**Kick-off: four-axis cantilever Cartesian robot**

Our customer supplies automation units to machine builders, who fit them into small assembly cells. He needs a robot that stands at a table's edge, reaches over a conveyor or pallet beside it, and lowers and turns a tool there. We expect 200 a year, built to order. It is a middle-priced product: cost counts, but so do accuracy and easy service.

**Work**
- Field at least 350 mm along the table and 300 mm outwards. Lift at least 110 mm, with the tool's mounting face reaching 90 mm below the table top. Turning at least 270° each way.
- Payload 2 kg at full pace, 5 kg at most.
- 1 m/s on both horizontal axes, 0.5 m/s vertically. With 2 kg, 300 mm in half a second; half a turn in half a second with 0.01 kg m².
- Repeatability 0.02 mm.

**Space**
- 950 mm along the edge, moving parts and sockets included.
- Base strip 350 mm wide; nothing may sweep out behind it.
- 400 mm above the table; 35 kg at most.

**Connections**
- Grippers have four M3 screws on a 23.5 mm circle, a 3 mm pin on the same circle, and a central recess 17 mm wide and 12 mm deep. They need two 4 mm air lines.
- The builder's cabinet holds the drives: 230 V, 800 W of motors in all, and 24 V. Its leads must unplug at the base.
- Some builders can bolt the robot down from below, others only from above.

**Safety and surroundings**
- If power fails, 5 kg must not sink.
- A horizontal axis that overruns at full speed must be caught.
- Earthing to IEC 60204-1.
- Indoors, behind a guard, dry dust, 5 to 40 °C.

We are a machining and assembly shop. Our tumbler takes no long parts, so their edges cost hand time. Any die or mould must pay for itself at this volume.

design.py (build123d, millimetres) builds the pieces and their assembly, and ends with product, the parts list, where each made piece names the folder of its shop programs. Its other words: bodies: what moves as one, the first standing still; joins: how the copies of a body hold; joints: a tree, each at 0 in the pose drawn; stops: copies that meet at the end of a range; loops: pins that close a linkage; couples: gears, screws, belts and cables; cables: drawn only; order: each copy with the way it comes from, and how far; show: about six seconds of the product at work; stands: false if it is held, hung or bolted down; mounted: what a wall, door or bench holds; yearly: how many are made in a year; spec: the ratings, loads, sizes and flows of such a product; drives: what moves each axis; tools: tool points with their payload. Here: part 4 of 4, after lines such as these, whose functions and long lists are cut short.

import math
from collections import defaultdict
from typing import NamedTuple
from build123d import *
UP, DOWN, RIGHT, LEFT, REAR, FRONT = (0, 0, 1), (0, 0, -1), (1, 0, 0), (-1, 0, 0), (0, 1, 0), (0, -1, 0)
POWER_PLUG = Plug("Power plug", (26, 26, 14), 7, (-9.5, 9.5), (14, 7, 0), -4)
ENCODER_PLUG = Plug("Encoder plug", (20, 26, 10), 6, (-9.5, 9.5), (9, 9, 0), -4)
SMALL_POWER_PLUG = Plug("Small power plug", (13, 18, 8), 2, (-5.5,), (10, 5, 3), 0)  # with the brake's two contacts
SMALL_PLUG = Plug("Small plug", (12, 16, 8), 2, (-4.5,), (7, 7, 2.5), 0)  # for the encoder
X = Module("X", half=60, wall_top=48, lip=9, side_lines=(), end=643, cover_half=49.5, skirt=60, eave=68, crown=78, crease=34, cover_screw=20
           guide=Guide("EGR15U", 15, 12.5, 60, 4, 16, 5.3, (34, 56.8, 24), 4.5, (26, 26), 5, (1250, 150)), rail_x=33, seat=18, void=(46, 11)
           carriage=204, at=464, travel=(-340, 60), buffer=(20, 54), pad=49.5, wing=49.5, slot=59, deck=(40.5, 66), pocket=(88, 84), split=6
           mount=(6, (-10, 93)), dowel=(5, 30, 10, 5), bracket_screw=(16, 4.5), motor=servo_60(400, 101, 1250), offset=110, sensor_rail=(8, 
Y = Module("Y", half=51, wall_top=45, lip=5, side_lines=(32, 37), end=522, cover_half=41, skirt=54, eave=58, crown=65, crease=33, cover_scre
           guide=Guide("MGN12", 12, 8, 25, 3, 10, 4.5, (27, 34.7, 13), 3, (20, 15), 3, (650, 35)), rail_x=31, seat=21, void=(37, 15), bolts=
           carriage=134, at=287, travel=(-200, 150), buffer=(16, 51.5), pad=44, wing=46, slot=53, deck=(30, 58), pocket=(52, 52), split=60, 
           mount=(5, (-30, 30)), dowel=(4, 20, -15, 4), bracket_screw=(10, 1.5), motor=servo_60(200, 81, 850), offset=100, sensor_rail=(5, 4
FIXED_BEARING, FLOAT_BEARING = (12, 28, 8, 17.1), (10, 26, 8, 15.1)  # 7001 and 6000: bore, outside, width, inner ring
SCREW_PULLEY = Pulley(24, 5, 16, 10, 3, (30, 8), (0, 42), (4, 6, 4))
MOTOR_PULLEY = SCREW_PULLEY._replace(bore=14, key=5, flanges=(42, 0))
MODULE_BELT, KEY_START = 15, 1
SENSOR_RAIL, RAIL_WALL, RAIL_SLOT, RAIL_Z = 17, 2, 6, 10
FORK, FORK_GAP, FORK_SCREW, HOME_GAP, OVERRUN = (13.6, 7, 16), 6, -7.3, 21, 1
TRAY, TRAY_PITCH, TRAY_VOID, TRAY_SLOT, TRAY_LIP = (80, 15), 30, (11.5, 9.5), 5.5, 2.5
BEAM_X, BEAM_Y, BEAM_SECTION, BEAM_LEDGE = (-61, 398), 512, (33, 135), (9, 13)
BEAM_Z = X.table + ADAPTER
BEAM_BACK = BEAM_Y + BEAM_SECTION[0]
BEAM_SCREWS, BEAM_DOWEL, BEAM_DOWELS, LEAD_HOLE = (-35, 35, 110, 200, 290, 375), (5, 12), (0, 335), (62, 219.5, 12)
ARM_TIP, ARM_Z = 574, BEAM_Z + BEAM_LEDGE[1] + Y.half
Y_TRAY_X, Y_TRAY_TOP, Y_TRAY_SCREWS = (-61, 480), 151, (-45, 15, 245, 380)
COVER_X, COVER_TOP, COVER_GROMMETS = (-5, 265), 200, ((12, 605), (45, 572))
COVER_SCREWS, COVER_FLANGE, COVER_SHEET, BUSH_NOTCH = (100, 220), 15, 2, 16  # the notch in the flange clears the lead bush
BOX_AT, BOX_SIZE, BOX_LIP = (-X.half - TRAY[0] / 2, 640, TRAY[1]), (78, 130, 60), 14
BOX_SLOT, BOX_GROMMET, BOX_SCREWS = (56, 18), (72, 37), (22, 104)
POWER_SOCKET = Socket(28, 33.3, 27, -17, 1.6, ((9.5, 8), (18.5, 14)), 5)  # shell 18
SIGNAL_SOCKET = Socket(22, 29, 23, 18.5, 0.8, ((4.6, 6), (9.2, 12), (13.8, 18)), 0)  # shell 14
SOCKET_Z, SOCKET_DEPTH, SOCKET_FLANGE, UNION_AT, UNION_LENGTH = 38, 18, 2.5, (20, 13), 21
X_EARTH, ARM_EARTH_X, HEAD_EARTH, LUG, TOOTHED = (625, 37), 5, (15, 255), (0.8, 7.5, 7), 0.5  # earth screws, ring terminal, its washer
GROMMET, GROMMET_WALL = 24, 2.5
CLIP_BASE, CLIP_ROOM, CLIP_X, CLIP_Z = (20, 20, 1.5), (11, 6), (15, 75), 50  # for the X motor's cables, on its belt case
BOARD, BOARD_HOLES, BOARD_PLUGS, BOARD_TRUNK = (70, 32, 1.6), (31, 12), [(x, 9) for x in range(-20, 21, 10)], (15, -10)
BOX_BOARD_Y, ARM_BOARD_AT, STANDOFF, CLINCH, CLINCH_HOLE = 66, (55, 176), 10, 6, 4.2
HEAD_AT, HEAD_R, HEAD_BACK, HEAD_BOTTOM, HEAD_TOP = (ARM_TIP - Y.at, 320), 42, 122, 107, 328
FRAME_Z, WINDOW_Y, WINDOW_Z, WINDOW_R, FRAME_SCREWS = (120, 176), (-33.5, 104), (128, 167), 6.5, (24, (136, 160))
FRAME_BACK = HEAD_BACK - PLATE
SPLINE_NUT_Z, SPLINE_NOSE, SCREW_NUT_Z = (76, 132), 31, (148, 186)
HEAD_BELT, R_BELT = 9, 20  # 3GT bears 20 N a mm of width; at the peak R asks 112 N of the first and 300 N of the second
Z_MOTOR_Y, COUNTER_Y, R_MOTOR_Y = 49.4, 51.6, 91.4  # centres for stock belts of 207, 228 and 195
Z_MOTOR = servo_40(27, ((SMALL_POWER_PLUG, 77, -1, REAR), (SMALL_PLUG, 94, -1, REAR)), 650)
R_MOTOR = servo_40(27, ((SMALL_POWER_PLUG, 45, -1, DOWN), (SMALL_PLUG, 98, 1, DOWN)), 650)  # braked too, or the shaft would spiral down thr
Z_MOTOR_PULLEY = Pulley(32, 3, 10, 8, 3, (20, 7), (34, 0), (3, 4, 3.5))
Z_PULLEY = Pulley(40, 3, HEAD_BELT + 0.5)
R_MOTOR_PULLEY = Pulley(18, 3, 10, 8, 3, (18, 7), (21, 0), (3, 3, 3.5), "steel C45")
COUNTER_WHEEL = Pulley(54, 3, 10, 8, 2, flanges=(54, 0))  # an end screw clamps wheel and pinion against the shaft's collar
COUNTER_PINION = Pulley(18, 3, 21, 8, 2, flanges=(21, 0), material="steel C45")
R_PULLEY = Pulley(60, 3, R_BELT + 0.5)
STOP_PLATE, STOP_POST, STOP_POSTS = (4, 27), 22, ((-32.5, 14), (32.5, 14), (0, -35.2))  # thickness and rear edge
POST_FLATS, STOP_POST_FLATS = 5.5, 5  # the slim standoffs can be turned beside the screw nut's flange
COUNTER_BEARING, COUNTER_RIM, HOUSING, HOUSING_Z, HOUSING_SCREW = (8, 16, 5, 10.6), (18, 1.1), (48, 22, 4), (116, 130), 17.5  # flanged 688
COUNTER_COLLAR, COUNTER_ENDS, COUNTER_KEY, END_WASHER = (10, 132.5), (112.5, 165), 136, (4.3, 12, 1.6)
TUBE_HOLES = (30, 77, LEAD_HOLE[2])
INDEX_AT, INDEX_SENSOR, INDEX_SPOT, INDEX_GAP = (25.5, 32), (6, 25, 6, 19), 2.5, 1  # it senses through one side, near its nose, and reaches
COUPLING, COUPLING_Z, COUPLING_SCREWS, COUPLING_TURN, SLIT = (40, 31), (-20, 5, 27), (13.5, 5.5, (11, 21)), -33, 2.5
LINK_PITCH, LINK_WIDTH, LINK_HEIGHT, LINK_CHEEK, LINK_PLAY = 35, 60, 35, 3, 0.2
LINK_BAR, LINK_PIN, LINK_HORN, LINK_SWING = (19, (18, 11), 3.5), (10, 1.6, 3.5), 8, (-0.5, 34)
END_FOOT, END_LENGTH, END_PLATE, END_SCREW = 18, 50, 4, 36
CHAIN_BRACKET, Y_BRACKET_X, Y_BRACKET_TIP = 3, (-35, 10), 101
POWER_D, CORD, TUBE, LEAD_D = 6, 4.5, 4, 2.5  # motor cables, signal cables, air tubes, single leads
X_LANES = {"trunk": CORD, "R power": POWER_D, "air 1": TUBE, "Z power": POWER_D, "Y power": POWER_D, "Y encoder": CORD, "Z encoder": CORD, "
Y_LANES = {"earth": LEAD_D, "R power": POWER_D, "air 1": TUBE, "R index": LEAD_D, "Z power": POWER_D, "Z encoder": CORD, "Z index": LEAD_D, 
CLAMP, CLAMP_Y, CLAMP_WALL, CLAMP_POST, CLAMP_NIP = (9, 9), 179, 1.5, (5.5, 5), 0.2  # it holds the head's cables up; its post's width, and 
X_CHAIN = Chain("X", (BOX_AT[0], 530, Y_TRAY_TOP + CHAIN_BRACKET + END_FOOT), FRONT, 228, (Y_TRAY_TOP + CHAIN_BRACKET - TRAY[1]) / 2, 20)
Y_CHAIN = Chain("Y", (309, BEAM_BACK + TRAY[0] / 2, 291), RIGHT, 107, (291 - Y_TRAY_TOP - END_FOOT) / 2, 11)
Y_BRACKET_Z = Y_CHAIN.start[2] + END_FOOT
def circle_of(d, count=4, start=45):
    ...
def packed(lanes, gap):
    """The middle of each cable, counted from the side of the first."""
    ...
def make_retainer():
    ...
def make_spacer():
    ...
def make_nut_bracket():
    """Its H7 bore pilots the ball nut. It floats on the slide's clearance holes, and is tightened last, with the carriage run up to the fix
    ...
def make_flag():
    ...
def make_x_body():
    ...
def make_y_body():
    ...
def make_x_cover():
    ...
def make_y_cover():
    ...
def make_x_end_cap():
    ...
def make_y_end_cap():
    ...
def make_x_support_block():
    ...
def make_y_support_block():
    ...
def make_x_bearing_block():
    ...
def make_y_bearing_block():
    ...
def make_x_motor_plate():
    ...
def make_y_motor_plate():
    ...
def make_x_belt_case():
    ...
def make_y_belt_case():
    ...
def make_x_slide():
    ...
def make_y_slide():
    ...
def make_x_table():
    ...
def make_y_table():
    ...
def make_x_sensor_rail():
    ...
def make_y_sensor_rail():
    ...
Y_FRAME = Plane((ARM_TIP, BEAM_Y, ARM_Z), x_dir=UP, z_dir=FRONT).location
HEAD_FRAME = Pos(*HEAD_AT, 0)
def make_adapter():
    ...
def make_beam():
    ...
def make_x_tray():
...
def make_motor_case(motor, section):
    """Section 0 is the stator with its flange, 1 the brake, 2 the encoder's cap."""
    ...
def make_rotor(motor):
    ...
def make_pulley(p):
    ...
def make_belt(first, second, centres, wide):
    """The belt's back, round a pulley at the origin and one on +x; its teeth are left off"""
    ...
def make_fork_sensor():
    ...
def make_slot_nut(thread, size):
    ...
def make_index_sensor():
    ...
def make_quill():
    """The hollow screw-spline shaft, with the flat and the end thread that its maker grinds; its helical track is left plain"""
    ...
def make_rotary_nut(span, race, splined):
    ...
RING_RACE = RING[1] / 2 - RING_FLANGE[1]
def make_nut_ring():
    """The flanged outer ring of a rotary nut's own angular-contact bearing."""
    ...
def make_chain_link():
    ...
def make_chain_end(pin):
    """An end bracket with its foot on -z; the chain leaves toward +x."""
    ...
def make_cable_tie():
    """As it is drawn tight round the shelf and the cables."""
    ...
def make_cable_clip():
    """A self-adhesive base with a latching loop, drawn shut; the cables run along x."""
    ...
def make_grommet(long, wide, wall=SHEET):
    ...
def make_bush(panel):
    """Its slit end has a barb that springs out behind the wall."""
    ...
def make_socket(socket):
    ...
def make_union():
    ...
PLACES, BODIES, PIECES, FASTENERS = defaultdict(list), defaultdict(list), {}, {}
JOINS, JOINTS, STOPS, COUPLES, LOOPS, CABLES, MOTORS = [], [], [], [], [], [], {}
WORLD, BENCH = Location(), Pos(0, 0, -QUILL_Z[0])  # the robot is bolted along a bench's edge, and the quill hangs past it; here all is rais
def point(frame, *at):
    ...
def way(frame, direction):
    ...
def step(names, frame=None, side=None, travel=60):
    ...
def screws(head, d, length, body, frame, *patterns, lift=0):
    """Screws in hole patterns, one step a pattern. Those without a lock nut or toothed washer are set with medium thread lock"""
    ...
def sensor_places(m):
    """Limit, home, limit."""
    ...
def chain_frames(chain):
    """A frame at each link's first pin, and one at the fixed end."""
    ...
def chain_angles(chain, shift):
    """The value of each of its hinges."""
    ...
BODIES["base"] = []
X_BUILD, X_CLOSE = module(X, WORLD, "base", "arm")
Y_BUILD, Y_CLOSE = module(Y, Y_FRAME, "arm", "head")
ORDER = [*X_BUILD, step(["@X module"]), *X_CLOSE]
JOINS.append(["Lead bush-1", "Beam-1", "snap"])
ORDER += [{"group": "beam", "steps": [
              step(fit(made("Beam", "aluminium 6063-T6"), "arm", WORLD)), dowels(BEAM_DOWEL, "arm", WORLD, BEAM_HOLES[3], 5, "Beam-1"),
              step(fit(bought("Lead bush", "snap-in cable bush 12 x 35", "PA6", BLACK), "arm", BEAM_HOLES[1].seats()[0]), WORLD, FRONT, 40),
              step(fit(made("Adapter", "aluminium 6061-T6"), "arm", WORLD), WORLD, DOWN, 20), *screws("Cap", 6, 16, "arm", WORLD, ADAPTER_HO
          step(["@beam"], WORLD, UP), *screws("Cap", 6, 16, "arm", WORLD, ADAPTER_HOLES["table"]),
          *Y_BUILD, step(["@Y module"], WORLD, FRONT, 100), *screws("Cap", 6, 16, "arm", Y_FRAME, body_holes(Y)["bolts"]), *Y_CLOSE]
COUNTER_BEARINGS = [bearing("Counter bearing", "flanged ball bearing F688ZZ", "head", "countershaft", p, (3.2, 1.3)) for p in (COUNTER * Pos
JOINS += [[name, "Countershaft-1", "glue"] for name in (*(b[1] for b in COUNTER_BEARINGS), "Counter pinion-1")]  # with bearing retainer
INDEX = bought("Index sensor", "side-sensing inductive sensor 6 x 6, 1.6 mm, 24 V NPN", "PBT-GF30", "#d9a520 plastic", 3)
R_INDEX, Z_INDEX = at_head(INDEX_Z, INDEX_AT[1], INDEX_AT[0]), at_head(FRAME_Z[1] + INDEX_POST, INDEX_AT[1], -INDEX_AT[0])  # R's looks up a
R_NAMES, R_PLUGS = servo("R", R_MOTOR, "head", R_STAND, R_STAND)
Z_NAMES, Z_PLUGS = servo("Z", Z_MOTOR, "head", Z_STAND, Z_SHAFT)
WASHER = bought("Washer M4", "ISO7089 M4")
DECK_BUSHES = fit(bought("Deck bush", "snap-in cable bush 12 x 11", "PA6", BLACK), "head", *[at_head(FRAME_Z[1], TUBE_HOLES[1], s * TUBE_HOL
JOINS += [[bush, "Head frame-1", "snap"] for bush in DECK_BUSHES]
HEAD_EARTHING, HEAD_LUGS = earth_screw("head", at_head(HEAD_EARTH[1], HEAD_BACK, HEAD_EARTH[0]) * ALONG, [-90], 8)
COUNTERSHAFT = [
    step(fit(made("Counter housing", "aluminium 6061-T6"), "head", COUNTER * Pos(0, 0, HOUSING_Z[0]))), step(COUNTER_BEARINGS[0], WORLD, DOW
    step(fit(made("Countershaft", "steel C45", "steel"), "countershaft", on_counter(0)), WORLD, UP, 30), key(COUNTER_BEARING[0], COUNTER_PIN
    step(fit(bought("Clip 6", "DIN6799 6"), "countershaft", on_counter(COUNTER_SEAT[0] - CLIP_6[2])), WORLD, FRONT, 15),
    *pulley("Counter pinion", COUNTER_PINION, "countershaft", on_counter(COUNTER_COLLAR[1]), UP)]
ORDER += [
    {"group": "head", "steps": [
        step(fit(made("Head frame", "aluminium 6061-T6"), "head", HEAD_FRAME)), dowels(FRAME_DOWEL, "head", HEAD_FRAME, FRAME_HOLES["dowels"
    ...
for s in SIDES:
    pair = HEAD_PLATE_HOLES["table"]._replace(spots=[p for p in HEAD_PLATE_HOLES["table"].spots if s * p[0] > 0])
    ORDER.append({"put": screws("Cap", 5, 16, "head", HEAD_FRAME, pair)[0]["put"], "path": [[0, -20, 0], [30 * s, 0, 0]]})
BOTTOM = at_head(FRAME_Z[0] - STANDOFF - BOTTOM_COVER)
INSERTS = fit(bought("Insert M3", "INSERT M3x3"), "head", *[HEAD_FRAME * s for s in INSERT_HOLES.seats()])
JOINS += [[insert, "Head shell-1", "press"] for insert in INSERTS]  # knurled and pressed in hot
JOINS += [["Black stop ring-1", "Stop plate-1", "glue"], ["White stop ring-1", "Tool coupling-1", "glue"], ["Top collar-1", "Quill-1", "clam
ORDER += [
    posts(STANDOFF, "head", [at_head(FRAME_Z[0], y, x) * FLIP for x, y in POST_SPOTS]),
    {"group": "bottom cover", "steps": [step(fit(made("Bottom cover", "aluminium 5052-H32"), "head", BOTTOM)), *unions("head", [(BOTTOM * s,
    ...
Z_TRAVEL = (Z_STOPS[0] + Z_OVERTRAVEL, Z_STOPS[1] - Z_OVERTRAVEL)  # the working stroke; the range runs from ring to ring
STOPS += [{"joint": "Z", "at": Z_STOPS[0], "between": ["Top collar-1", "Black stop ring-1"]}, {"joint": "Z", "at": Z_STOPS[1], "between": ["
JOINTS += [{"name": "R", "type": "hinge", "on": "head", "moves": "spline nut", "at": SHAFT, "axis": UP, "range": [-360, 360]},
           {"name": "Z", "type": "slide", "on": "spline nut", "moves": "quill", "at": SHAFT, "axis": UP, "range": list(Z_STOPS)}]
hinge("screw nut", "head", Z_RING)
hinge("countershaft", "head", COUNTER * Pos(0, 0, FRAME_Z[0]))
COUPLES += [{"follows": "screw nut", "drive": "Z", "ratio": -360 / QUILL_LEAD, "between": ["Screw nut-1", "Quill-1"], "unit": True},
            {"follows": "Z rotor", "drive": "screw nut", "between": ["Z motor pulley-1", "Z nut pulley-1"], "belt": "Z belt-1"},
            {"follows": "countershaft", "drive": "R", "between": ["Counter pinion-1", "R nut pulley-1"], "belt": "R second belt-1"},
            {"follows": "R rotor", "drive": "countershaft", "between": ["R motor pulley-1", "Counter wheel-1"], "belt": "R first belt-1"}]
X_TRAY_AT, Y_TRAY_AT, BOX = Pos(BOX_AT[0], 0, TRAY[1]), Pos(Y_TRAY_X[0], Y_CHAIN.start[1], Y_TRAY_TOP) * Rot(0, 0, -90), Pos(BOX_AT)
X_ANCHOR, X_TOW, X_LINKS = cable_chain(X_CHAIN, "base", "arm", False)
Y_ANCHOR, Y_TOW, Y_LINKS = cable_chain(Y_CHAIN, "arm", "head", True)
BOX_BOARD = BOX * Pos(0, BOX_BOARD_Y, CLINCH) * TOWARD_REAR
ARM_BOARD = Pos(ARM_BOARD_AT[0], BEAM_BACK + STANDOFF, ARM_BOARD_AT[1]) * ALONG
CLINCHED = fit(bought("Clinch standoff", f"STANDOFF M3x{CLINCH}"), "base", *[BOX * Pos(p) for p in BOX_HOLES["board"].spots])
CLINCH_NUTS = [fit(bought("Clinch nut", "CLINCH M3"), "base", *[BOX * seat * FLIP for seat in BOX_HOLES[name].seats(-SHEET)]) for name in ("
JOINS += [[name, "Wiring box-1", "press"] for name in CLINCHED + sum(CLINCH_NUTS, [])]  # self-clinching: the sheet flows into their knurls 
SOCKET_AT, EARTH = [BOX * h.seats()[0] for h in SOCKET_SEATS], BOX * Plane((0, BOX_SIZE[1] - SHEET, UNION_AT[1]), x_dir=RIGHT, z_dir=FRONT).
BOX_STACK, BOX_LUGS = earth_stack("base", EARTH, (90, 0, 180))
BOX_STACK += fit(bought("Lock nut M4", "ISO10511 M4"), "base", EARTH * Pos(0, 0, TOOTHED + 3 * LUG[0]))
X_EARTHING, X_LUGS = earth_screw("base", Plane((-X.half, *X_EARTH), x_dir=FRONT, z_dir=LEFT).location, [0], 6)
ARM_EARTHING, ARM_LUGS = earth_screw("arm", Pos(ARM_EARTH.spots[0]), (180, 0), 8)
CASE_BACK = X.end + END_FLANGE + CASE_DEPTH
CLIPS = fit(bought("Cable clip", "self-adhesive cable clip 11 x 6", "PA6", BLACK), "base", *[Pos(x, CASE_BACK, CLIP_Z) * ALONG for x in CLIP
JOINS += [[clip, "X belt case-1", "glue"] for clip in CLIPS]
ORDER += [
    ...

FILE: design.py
    step(["@shell"], WORLD, UP, 230), *screws("Button", 3, 12, "head", HEAD_FRAME, HEAD_PLATE_HOLES["shell"])]

# ================================================================ cables and air lines
# The cabinet's leads end at the two sockets of the wiring box. Supply rails:
#   Motor power, 200 V three-phase from one servo drive an axis, on the power socket: X 2.8 A (8.4 for 3 s at most), Y 1.6 A (4.8), Z and R 1.1 A (3.3) each;
#     three cores and an earth core of 0.75 mm2 in each cable; the drives' overload trips and the cabinet's fuses guard them.
#     The power socket's 23 pins of 13 A: 12 phases, 4 motor earths, 1 frame earth, 4 for the brakes, 2 spare. The five earth pins make first and break last.
#     The robot works inside a guard: its stop buttons and light curtain drop a two-channel safety relay. All four drives brake at peak torque, and are then cut off.
#     A limit sensor brakes its axis in the same way; without power each drive shorts its motor.
#   Brakes, 24 V 0.3 A each from the brake outputs of the Z and R drives, behind the same safety relay: a pair in each of those power cables. Without power both are shut.
#     Once open they are held at 12 V, 1.8 W each.
#   Encoders, 5 V 0.15 A each from their drives, on the signal socket: one shielded cable an encoder, with a pair from the drive's 3.6 V battery, which keeps the count of turns.
#     If that is lost, Z is run up to its stop ring at low torque and back to the first index pulse; R's pulse comes once a turn.
#   Sensors, 24 V 0.2 A from the cabinet's I/O board, on the signal socket: one trunk to each sensor board. X's three fork sensors plug into the board in the box;
#     Y's three and the two index sensors of the head plug into the board on the beam. Each sensor has an input of its own.
#     The signal socket's 37 pins: 6 for each encoder, 8 sensor inputs, 4 for the two boards' supply, 1 spare; the shields end on its shell.
#   Earth, 1.5 mm2: from its pin of the power socket to the stud in the box, and from there to the X body and through the chains to the arm and the head.
#   Air, 6 bar: two tubes from the unions of the box to those under the head.
BEND, LANE_GAP = 3.4, 0.2  # bend radius in diameters, play between cables
PLUG_HEIGHT, BUNDLE_Y, BUNDLE_Z, OVER_CASE = 5.7, 601, X_CHAIN.start[2], 69.5
EARTH_WIRE, GROOVE_RISE = "#9db52a plastic", 3  # in the X chain it lies in the groove between two cables


def centred(lanes):
    """Each cable's place beside the middle of a chain."""
    width = sum(lanes.values()) + (len(lanes) - 1) * LANE_GAP
    return {name: at - width / 2 for name, at in packed(lanes, LANE_GAP).items()}


X_ASIDE, Y_ASIDE = centred(X_LANES), centred(Y_LANES)
NOTCH_LANES = {name: Y_BRACKET_X[1] - CLAMP_WALL - at for name, at in packed({name: d for name, d in Y_LANES.items() if name != "earth"}, LANE_GAP).items()}


def spot(frame, *at):
    return (frame * Pos(*at)).position


def run(body, d, *corners):
    """Points along straight lengths, with a bend at each corner."""
    corners = [Vector(c) for c in corners]
    ways = [(b - a).normalized() for a, b in zip(corners, corners[1:])]
    points = [(corners[0], ways[0])]
    for corner, a, b in zip(corners[1:], ways, ways[1:]):
        reach = BEND * d * math.tan(math.radians(a.get_angle(b)) / 2)
        points += [(corner - a * reach, a), (corner + b * reach, b)] if reach > 0.2 else [(corner, b)]
    return [[body, point(WORLD, *p), way(WORLD, tuple(w))] for p, w in points + [(corners[-1], ways[-1])]]


def in_chain(chain, aside, outward=0):
    """A point in each link, from the fixed end on."""
    frames = [Pos(aside) * frame for frame in chain_frames(chain)]
    return [[f"{chain.name} link {k + 1}", point(frames[k], LINK_PITCH / 2, 0, outward), way(frames[k], LEFT)] for k in reversed(range(chain.links))]


def cable(d, finish, *runs):
    CABLES.append({"d": d, "finish": finish, "through": [p for points in runs for p in points]})


def outlet(motor, place, k):
    """Where the lead leaves a motor's power (0) or encoder (1) plug."""
    wide, long, high = motor.plugs[k][0].size
    return spot(place * plug_places(motor)[k], 0, long / 2, high / 2)


def on_board(place, at):
    return spot(place, *at, BOARD[2] + PLUG_HEIGHT)


def socket_cup(signal, k):
    x, z = circle_of(SOCKETS[signal].body / 2, 6, 0)[k]
    return spot(SOCKET_AT[signal], 0, 0, -SOCKET_DEPTH) + Vector(x, 0, z)


def through_x_chain(name):
    """From the box to the back of the beam; returns the runs, and the corners that lead on along the beam."""
    d, aside = X_LANES[name], -X_ASIDE[name]
    x, y, low = BOX_AT[0] + aside, BUNDLE_Y - aside, TRAY[1] + END_FOOT
    if d == TUBE:
        start = spot(BOX, math.copysign(UNION_AT[0], aside), BOX_SIZE[1] - UNION_LENGTH, UNION_AT[1])
        in_box = [start, start - Vector(0, 10, 0), (x, BOX_AT[1] + 40, low)]
    else:
        start, high = socket_cup(d == CORD, {"trunk": 1, "Y": 2, "R": 3, "Z": 4}[name.split()[0]]), 67 if d == CORD else 42
        in_box = [start, start - Vector(0, 10, 0), (x, BOX_AT[1] + 55, high), (x, BOX_AT[1] + 15, low)]
    return [run("base", d, *in_box, (x, spot(X_ANCHOR, 0, 0, 0).Y + LINK_HORN, low)), in_chain(X_CHAIN, (aside, 0, 0))], [(x, X_CHAIN.start[1] + LINK_HORN, BUNDLE_Z), (x, y, BUNDLE_Z)]


def under_bracket(name, *corners):
    return [(x, y, Y_BRACKET_Z - Y_LANES[name] / 2) for x, y in corners]


def through_y_chain(name, on_arm, in_head):
    """On along the beam, through the Y chain and the clamp, and over the head plate's notch; in_head is in the head's frame."""
    d, aside = Y_LANES[name], Y_ASIDE[name]
    y, low, top, corner = Y_CHAIN.start[1] + aside, Y_TRAY_TOP + END_FOOT, Y_CHAIN.start[2], Y_CHAIN.start[0] - 62.5 - aside
    held = under_bracket(name, *[(CLAMP_LANES[name], CLAMP_Y + k) for k in (13, 3, -3, -9)], *([(NOTCH_LANES[name], HEAD_BACK + 18)] if name in NOTCH_LANES else []))
    held = [spot(HEAD_FRAME, *p) for p in (*held, *in_head)]
    return [run("arm", d, *on_arm, (COVER_X[1] - 20, y, low), (spot(Y_ANCHOR, 0, 0, 0).X - LINK_HORN, y, low)), in_chain(Y_CHAIN, (0, aside, 0)),
            run("head", POWER_D, (Y_CHAIN.start[0] - LINK_HORN, y, top), (corner, y, top), (corner, Y_CHAIN.start[1] - 46, top), *held[:2]), run("head", d, *held[2:])]


def to_head(name, leaves, corners, *beyond):
    """A line from the box to the head: it leaves its lane at y = leaves, and keeps its height round the corners."""
    runs, along = through_x_chain(name)
    in_head = [*under_bracket(name, (NOTCH_LANES[name], leaves), *corners), *beyond]
    cable(X_LANES[name], "#1c1d20 plastic" if "air" in name else "black rubber", *runs, *through_y_chain(name, [*along, (150, along[1][1], BUNDLE_Z)], in_head))


def through_lid(k):
    return spot(BOX * LID_HOLES[1].seats()[0], 0, 0, 0) + Vector(0, *((-3, 3), (3, 3), (3, -3), (-3, -3), (0, -3))[k])


def sensor_lead(m, frame, k, to):
    """From under a fork sensor's plug down through the slot of its rail."""
    x, y, floor = m.half + SENSOR_RAIL / 2, sensor_places(m)[k] + FORK[1] / 2 + 2.7, RAIL_Z + 5
    lane = x + (2.7, -2.7, 0)[k]
    return [spot(frame, *p) for p in ((x, y, RAIL_Z + SENSOR_RAIL), (x, y, floor), (lane, y + 18, floor), (lane, to, floor))]


for k, (kind, d) in enumerate((("power", POWER_D), ("encoder", CORD))):
    hole, end, start = through_lid(k), outlet(X.motor, MOTORS["X"], k), socket_cup(k, 0)
    y, z, side = CASE_BACK + CLIP_BASE[2] + POWER_D / 2, CLIP_Z + (k - 0.5) * (CLIP_ROOM[0] - d), X.offset + 33 + 6 * k
    cable(d, "black rubber", run("base", d, start, (start.X, hole.Y, hole.Z), hole + Vector(12 + 12 * k, 0, 0), (-20 + 15 * k, y, z), (CLIP_X[1] + 16 - 6 * k, y, z),
                                 (side - 27, y + 2 + 6 * k, OVER_CASE), (side, y + 2 + 6 * k, OVER_CASE), (side, end.Y, end.Z), end))

    runs, along = through_x_chain(f"Y {kind}")
    end, x, y = outlet(Y.motor, MOTORS["Y"], k), COVER_GROMMETS[0][0], along[1][1]
    behind, over = BEAM_Y + 2, BEAM_Z + BEAM_SECTION[1] + 11 - 6 * k
    cable(d, "black rubber", *runs, run("arm", d, *along, (x, y, BUNDLE_Z), (x, y, over), (end.X, behind, over), (end.X, behind, end.Z), end))

    end = outlet(R_MOTOR, MOTORS["R"], k) - Vector(*HEAD_AT, 0)
    to_head(f"R {kind}", FRAME_BACK - 1, [(end.X, end.Y)], end)

    end = outlet(Z_MOTOR, MOTORS["Z"], k) - Vector(*HEAD_AT, 0)
    to_head(f"Z {kind}", (104, 96)[k], [], end + Vector(*((1.5, 19, 5), (0, 10, 0))[k]), end)

for name, s, leaves in (("air 1", 1, 102), ("air 2", -1, 95)):
    x, y = s * TUBE_HOLES[0], TUBE_HOLES[1]
    to_head(name, leaves, [(x, y)], (x, y, spot(BOTTOM, 0, 0, UNION_LENGTH).Z))

runs, along = through_x_chain("trunk")
end = on_board(ARM_BOARD, BOARD_TRUNK)
cable(CORD, "black rubber", *runs, run("arm", CORD, *along, (-30, along[1][1], BUNDLE_Z), (10, along[1][1], end.Z), (end.X, along[1][1], end.Z), end))
start, end = socket_cup(1, 5), on_board(BOX_BOARD, BOARD_TRUNK)
cable(CORD, "black rubber", run("base", CORD, start, (end.X, end.Y, start.Z), end))

start, end = socket_cup(0, 5), BOX_LUGS[0].position
cable(LEAD_D, EARTH_WIRE, run("base", LEAD_D, start, start - Vector(0, 12, 0), (end.X, start.Y - 12, end.Z), end))
start, end, x = BOX_LUGS[1].position, X_LUGS[0].position, BOX_AT[0] + 18
cable(LEAD_D, EARTH_WIRE, run("base", LEAD_D, start, start - Vector(0, 8, 0), (x, start.Y - 28, end.Z), (x, end.Y, end.Z), end))
groove = -(X_ASIDE["Z power"] + X_ASIDE["Y power"]) / 2
start, end, x, low, top = BOX_LUGS[2].position, ARM_LUGS[0].position, BOX_AT[0] + groove, TRAY[1] + END_FOOT - GROOVE_RISE, BUNDLE_Z + GROOVE_RISE
cable(LEAD_D, EARTH_WIRE, run("base", LEAD_D, start, start - Vector(0, 8, 0), (x, start.Y - 28, low + 3), (x, BOX_AT[1] + 15, low), (x, spot(X_ANCHOR, 0, 0, 0).Y + LINK_HORN, low)),
      in_chain(X_CHAIN, (groove, 0, 0), GROOVE_RISE), run("arm", LEAD_D, (x, X_CHAIN.start[1] + LINK_HORN, top), (x, end.Y - 13, top), (x, end.Y, top + 3), (end.X, end.Y, top + 3), end))
start, end = ARM_LUGS[1].position, HEAD_LUGS[0].position - Vector(*HEAD_AT, 0)
cable(LEAD_D, EARTH_WIRE, *through_y_chain("earth", [start, (start.X, start.Y, top), (35, start.Y + 8, top), (150, start.Y + 8, top)], [*under_bracket("earth", (end.X, end.Y + 9)), end + Vector(0, 9, 0), end]))

for k in range(3):
    path, hole, end = sensor_lead(X, WORLD, k, X.sensor_rail[1] + 12), through_lid(k + 2), on_board(BOX_BOARD, BOARD_PLUGS[(3, 1, 2)[k]])
    x, over = path[-1].X, OVER_CASE - 4
    cable(LEAD_D, "black rubber", run("base", LEAD_D, *path, (x, X.end - 10, over), (x, hole.Y, over), (0, hole.Y, hole.Z), hole - Vector(12, 0, 0), (end.X, end.Y, hole.Z), end))
    path, end, (x, y) = sensor_lead(Y, Y_FRAME, k, ARM_TIP - LEAD_HOLE[0]), on_board(ARM_BOARD, BOARD_PLUGS[k]), COVER_GROMMETS[1]
    x, y, z = x + 4 * (k - 1), y + 2, path[-1].Z
    cable(LEAD_D, "black rubber", run("arm", LEAD_D, *path, (LEAD_HOLE[0], BEAM_BACK + 6, z), (x, y, z), (x, y, COVER_TOP - 7), (end.X, y, end.Z), end))

for name, plug, sensor in (("R index", 4, R_INDEX), ("Z index", 3, Z_INDEX)):
    start, end = on_board(ARM_BOARD, BOARD_PLUGS[plug]), spot(sensor, 0, INDEX_SENSOR[1] - INDEX_SENSOR[3], INDEX_SENSOR[2] / 2) - Vector(*HEAD_AT, 0)
    y, over, lane = start.Y + 9 + 3 * (4 - plug), BUNDLE_Z + 8 + 4 * (4 - plug), NOTCH_LANES[name]
    on_arm = [start, (start.X, y, start.Z), (110, y, start.Z), (130, y, over), (200, Y_CHAIN.start[1] + Y_ASIDE[name], over)]
    if sensor is R_INDEX:
        drop = (TUBE_HOLES[0], TUBE_HOLES[1] - 3.5)
        in_head = [*under_bracket(name, (lane, 100), drop), (*drop, end.Z), end + Vector(0, 15, 0), end]
    else:
        in_head = [*under_bracket(name, (lane, 90), (end.X, 73), (end.X, end.Y + 10)), end + Vector(0, 10, 0), end]
    cable(LEAD_D, "black rubber", *through_y_chain(name, on_arm, in_head))


def work_cycle():
    """Picks a part at the near end, carries it to the root of the arm, turning it, and sets it down. The chains roll link by link."""
    steps, here = [], (0, 0)

    def travel(x, y, seconds, **more):
        nonlocal here
        count = max(1, round(max(abs(x - here[0]), abs(y - here[1])) / 7))
        ease = lambda f: math.acos(1 - 2 * f) / math.pi
        for k in range(1, count + 1):
            a, b = (start + (stop - start) * k / count for start, stop in zip(here, (x, y)))
            turns = {name: start + (stop - start) * k / count for name, (start, stop) in more.items()}
            steps.append({"move": {"X": a, "Y": b, **turns, **chain_angles(X_CHAIN, -a), **chain_angles(Y_CHAIN, b)}, "seconds": round(seconds * (ease(k / count) - ease((k - 1) / count)), 4), "steady": True})
        here = (x, y)

    def dip():
        steps.extend([{"move": {"Z": Z_TRAVEL[0] + 5}, "seconds": 0.6}, {"move": {"Z": Z_TRAVEL[1] - 10}, "seconds": 0.6}])

    travel(-280, 150, 1.4)
    dip()
    travel(0, -100, 1.6, R=(0, 180))
    dip()
    travel(0, 0, 0.8, R=(180, 0), Z=(Z_TRAVEL[1] - 10, 0))
    return steps


def copies(name, part):
    return [place * part for place in PLACES[name]]


def fasteners(name):
    return copies(name, make_screw(*FASTENERS[name]))


if __name__ == "__main__":
    assembly = Compound(children=[
        *copies("X bearing block", make_x_bearing_block()),  # X bearing block
        *copies("Retainer", make_retainer()),  # Retainer
        *copies("Nut bracket", make_nut_bracket()),  # Nut bracket
        *copies("Spacer", make_spacer()),  # Spacer
        *copies("X support block", make_x_support_block()),  # X support block
        *copies("X body", make_x_body()),  # X body
        *copies("X slide", make_x_slide()),  # X slide
        *copies("X motor plate", make_x_motor_plate()),  # X motor plate
        *copies("X belt case", make_x_belt_case()),  # X belt case
        *copies("X sensor rail", make_x_sensor_rail()),  # X sensor rail
        *copies("Flag", make_flag()),  # Flag
        *copies("X end cap", make_x_end_cap()),  # X end cap
        *copies("X cover", make_x_cover()),  # X cover
        *copies("X table", make_x_table()),  # X table
        *copies("Y bearing block", make_y_bearing_block()),  # Y bearing block
        *copies("Y support block", make_y_support_block()),  # Y support block
        *copies("Y body", make_y_body()),  # Y body
        *copies("Y slide", make_y_slide()),  # Y slide
        *copies("Y motor plate", make_y_motor_plate()),  # Y motor plate
        *copies("Y belt case", make_y_belt_case()),  # Y belt case
        *copies("Y sensor rail", make_y_sensor_rail()),  # Y sensor rail
        *copies("Y end cap", make_y_end_cap()),  # Y end cap
        *copies("Y cover", make_y_cover()),  # Y cover
        *copies("Y table", make_y_table()),  # Y table
        *copies("Beam", make_beam()),  # Beam
        *copies("Adapter", make_adapter()),  # Adapter
        *copies("Head frame", make_head_frame()),  # Head frame
        *copies("Head plate", make_head_plate()),  # Head plate
        *copies("Index flag", make_index_flag()),  # Index flag
        *copies("R nut pulley", make_r_nut_pulley()),  # R nut pulley
        *copies("Counter housing", make_counter_housing()),  # Counter housing
        *copies("Countershaft", make_countershaft()),  # Countershaft
        *copies("R motor plate", make_r_motor_plate()),  # R motor plate
        *copies("Z nut pulley", make_z_nut_pulley()),  # Z nut pulley
        *copies("Black stop ring", make_stop_ring()),  # Black stop ring
        *copies("Z bridge", make_z_bridge()),  # Z bridge
        *copies("Stop plate", make_stop_plate()),  # Stop plate
        *copies("Bottom cover", make_bottom_cover()),  # Bottom cover
        *copies("Head shell", make_head_shell()),  # Head shell
        *copies("Top collar", make_top_collar()),  # Top collar
        *copies("Collar cap", make_collar_cap()),  # Collar cap
        *copies("Tool coupling", make_tool_coupling()),  # Tool coupling
        *copies("White stop ring", make_stop_ring()),  # White stop ring
        *copies("X tray", make_x_tray()),  # X tray
        *copies("Y tray", make_y_tray()),  # Y tray
        *copies("X chain bracket", make_x_chain_bracket()),  # X chain bracket
        *copies("Wiring box", make_wiring_box()),  # Wiring box
        *copies("Sensor board", make_sensor_board()),  # Sensor board
        *copies("Y chain bracket", make_y_chain_bracket()),  # Y chain bracket
        *copies("Cable clamp", make_cable_clamp()),  # Cable clamp

        *copies("Cable cover", make_cable_cover()),  # Cable cover
        *copies("Box lid", make_box_lid()),  # Box lid
        *copies("Fixed bearing outer ring", make_outer_ring(FIXED_BEARING)),  # Fixed bearing outer ring
        *copies("Fixed bearing inner ring", make_inner_ring(FIXED_BEARING)),  # Fixed bearing inner ring
        *copies("X bumper", make_bumper(X)),  # X bumper
        *copies("Y bumper", make_bumper(Y)),  # Y bumper
        *copies("X ball screw", make_ball_screw(X)),  # X ball screw
        *copies("X ball nut", make_ball_nut()),  # X ball nut
        *copies("Floating bearing outer ring", make_outer_ring(FLOAT_BEARING)),  # Floating bearing outer ring
        *copies("Floating bearing inner ring", make_inner_ring(FLOAT_BEARING)),  # Floating bearing inner ring
        *copies("Locknut", make_locknut()),  # Locknut
        *copies("Clip 8", make_clip(*CLIP_8)),  # Clip 8
        *copies("X guide block", make_guide_block(X.guide)),  # X guide block
        *copies("X rail", make_rail(X)),  # X rail
        *copies("X motor", make_motor_case(X.motor, 0)),  # X motor
        *copies("X encoder", make_motor_case(X.motor, 2)),  # X encoder
        *copies("X rotor", make_rotor(X.motor)),  # X rotor
        *copies("Power plug", make_plug(POWER_PLUG)),  # Power plug
        *copies("Encoder plug", make_plug(ENCODER_PLUG)),  # Encoder plug
        *copies("Washer M5", make_ring(5.3, 9, 0, 1)),  # Washer M5
        *copies("Lock nut M5", make_insert_nut(5, 8, 4.7, 6.2)),  # Lock nut M5
        *copies("Key 3", make_key(3)),  # Key 3
        *copies("Key 5", make_key(5)),  # Key 5
        *copies("Screw pulley", make_pulley(SCREW_PULLEY)),  # Screw pulley
        *copies("Motor pulley", make_pulley(MOTOR_PULLEY)),  # Motor pulley
        *copies("X belt", make_belt(SCREW_PULLEY, MOTOR_PULLEY, X.offset, MODULE_BELT)),  # X belt
        *copies("Standoff 32", make_post(32)),  # Standoff 32
        *copies("Slot nut M3", make_slot_nut(3, (12, 7, 3))),  # Slot nut M3
        *copies("Fork sensor", make_fork_sensor()),  # Fork sensor
        *copies("Dowel 5x12", make_dowel(*BEAM_DOWEL)),  # Dowel 5x12
        *copies("Dowel 5x30", make_dowel(*X.dowel[:2])),  # Dowel 5x30
        *copies("Dowel 4x20", make_dowel(*Y.dowel[:2])),  # Dowel 4x20
        *copies("Y ball screw", make_ball_screw(Y)),  # Y ball screw
        *copies("Y ball nut", make_ball_nut()),  # Y ball nut
        *copies("Y guide block", make_guide_block(Y.guide)),  # Y guide block
        *copies("Y rail", make_rail(Y)),  # Y rail
        *copies("Y motor", make_motor_case(Y.motor, 0)),  # Y motor
        *copies("Y encoder", make_motor_case(Y.motor, 2)),  # Y encoder
        *copies("Y rotor", make_rotor(Y.motor)),  # Y rotor
        *copies("Y belt", make_belt(SCREW_PULLEY, MOTOR_PULLEY, Y.offset, MODULE_BELT)),  # Y belt
        *copies("Dowel 4x10", make_dowel(*FRAME_DOWEL)),  # Dowel 4x10
        *copies("Lead bush", make_bush(BEAM_SECTION[0])),  # Lead bush
        *copies("Counter bearing outer ring", make_outer_ring(COUNTER_BEARING, COUNTER_RIM)),  # Counter bearing outer ring
        *copies("Counter bearing inner ring", make_inner_ring(COUNTER_BEARING)),  # Counter bearing inner ring
        *copies("Index sensor", make_index_sensor()),  # Index sensor
        *copies("R motor", make_motor_case(R_MOTOR, 0)),  # R motor
        *copies("R brake", make_motor_case(R_MOTOR, 1)),  # R brake
        *copies("R encoder", make_motor_case(R_MOTOR, 2)),  # R encoder
        *copies("R rotor", make_rotor(R_MOTOR)),  # R rotor
        *copies("Small plug", make_plug(SMALL_PLUG)),  # Small plug
        *copies("Small power plug", make_plug(SMALL_POWER_PLUG)),  # Small power plug
        *copies("Z motor", make_motor_case(Z_MOTOR, 0)),  # Z motor
        *copies("Z brake", make_motor_case(Z_MOTOR, 1)),  # Z brake
        *copies("Z encoder", make_motor_case(Z_MOTOR, 2)),  # Z encoder
        *copies("Z rotor", make_rotor(Z_MOTOR)),  # Z rotor
        *copies("Washer M4", make_ring(4.3, 9, 0, 0.8)),  # Washer M4
        *copies("End washer", make_ring(*END_WASHER[:2], 0, END_WASHER[2])),  # End washer
        *copies("Deck bush", make_bush(TOP_DECK)),  # Deck bush
        *copies("Toothed washer", make_ring(4.3, 8, 0, TOOTHED)),  # Toothed washer
        *copies("Ring terminal", make_ring_terminal()),  # Ring terminal
        *copies("Spline nut ring", make_nut_ring()),  # Spline nut ring
        *copies("Spline nut", make_rotary_nut(SPLINE_NUT_Z, FRAME_Z[0] + RING_RACE, True)),  # Spline nut
        *copies("Key 2", make_key(2)),  # Key 2
        *copies("Clip 6", make_clip(*CLIP_6)),  # Clip 6
        *copies("Counter pinion", make_pulley(COUNTER_PINION)),  # Counter pinion
        *copies("R second belt", make_belt(R_PULLEY, COUNTER_PINION, COUNTER_Y, R_BELT)),  # R second belt
        *copies("Counter wheel", make_pulley(COUNTER_WHEEL)),  # Counter wheel
        *copies("R motor pulley", make_pulley(R_MOTOR_PULLEY)),  # R motor pulley
        *copies("R first belt", make_belt(COUNTER_WHEEL, R_MOTOR_PULLEY, R_MOTOR_Y - COUNTER_Y, HEAD_BELT)),  # R first belt
        *copies("Screw nut ring", make_nut_ring()),  # Screw nut ring
        *copies("Screw nut", make_rotary_nut(SCREW_NUT_Z, FRAME_Z[1] - RING_RACE, False)),  # Screw nut
        *copies("Quill", make_quill()),  # Quill
        *copies("Standoff 12", make_post(12)),  # Standoff 12
        *copies("Standoff 22", make_post(STOP_POST, STOP_POST_FLATS)),  # Standoff 22
        *copies("Z motor pulley", make_pulley(Z_MOTOR_PULLEY)),  # Z motor pulley
        *copies("Z belt", make_belt(Z_PULLEY, Z_MOTOR_PULLEY, Z_MOTOR_Y, HEAD_BELT)),  # Z belt
        *copies("Insert M3", make_ring(3, 4, -3, 0)),  # Insert M3
        *copies("Standoff 10", make_post(10)),  # Standoff 10
        *copies("Air union", make_union()),  # Air union
        *copies("Union nut", make_nut(10, 16, 5)),  # Union nut
        *copies("Chain fixed end", make_chain_end(False)),  # Chain fixed end
        *copies("Chain link", make_chain_link()),  # Chain link
        *copies("Chain moving end", make_chain_end(True)),  # Chain moving end
        *copies("Clinch standoff", make_ring(3, CLINCH_HOLE, 0, CLINCH)),  # Clinch standoff
        *copies("Clinch nut", make_clinch_nut()),  # Clinch nut
        *copies("Lock nut M4", make_insert_nut(4, 7, 3.2, 5)),  # Lock nut M4
        *copies("Slot nut M4", make_slot_nut(4, (10, 12, 4))),  # Slot nut M4
        *copies("Power socket", make_socket(POWER_SOCKET)),  # Power socket
        *copies("Signal socket", make_socket(SIGNAL_SOCKET)),  # Signal socket
        *copies("Slot grommet", make_grommet(*BOX_SLOT)),  # Slot grommet
        *copies("Cable tie", make_cable_tie()),  # Cable tie
        *copies("Cable clip", make_cable_clip()),  # Cable clip
        *copies("Grommet", make_grommet(GROMMET, GROMMET)),  # Grommet
        *copies("Cover grommet", make_grommet(GROMMET, GROMMET, COVER_SHEET)),  # Cover grommet
        *fasteners("Button screw M3x5"),  # Button screw M3x5
        *fasteners("Button screw M3x6"),  # Button screw M3x6
        *fasteners("Button screw M3x8"),  # Button screw M3x8
        *fasteners("Button screw M3x10"),  # Button screw M3x10
        *fasteners("Button screw M3x12"),  # Button screw M3x12
        *fasteners("Button screw M4x8"),  # Button screw M4x8
        *fasteners("Button screw M4x10"),  # Button screw M4x10
        *fasteners("Button screw M4x12"),  # Button screw M4x12
        *fasteners("Cap screw M2x8"),  # Cap screw M2x8
        *fasteners("Cap screw M2x12"),  # Cap screw M2x12
        *fasteners("Cap screw M3x10"),  # Cap screw M3x10
        *fasteners("Cap screw M3x12"),  # Cap screw M3x12
        *fasteners("Cap screw M3x16"),  # Cap screw M3x16
        *fasteners("Cap screw M4x6"),  # Cap screw M4x6
        *fasteners("Cap screw M4x8"),  # Cap screw M4x8
        *fasteners("Cap screw M4x10"),  # Cap screw M4x10
        *fasteners("Cap screw M4x12"),  # Cap screw M4x12
        *fasteners("Cap screw M4x16"),  # Cap screw M4x16
        *fasteners("Cap screw M4x20"),  # Cap screw M4x20
        *fasteners("Cap screw M5x16"),  # Cap screw M5x16
        *fasteners("Cap screw M5x20"),  # Cap screw M5x20
        *fasteners("Cap screw M5x25"),  # Cap screw M5x25
        *fasteners("Cap screw M6x16"),  # Cap screw M6x16
        *fasteners("Countersunk screw M3x8"),  # Countersunk screw M3x8
        *fasteners("Countersunk screw M3x10"),  # Countersunk screw M3x10
        *fasteners("Countersunk screw M3x12"),  # Countersunk screw M3x12
        *fasteners("Countersunk screw M4x12"),  # Countersunk screw M4x12
        *fasteners("Countersunk screw M5x16"),  # Countersunk screw M5x16
        *fasteners("Set screw M3x3"),  # Set screw M3x3
        *fasteners("Set screw M3x4"),  # Set screw M3x4
        *fasteners("Set screw M4x6"),  # Set screw M4x6
        *fasteners("Set screw M5x12"),  # Set screw M5x12
    ])

product = {
    "name": "Four-axis cantilever Cartesian robot",
    "yearly": 200,
    "pieces": PIECES,
    "bodies": dict(BODIES),
    "joins": JOINS,
    "joints": JOINTS,
    "stops": STOPS,
    "loops": LOOPS,
    "couples": COUPLES,
    "drives": [  # 1.27, 0.64 and 0.32 N m, three times that at the peak; screws and belts pass 90%
        {"joint": "X", "by": ["X motor-1", "X rotor-1"], "rated": 360, "peak": 1080, "speed": 1000},
        {"joint": "Y", "by": ["Y motor-1", "Y rotor-1"], "rated": 180, "peak": 540, "speed": 1000},
        {"joint": "Z", "by": ["Z motor-1", "Z rotor-1"], "rated": 140, "peak": 420, "speed": 640, "brake": True, "with": "R"},
        {"joint": "R", "by": ["R motor-1", "R rotor-1"], "rated": 2.9, "peak": 8.6, "speed": 857, "brake": True}],
    "tools": [{"on": "Tool coupling-1", "at": point(HEAD_FRAME, 0, 0, COUPLING_Z[0]), "payload_kg": 5}],  # at most; 2 kg at full acceleration
    "cables": CABLES,
    "order": ORDER,
    "show": work_cycle(),
    "stands": False,
    "mounted": ["X body-1"],
    "spec": {"grams": 26000, "volts": 230, "watts": 800},
}
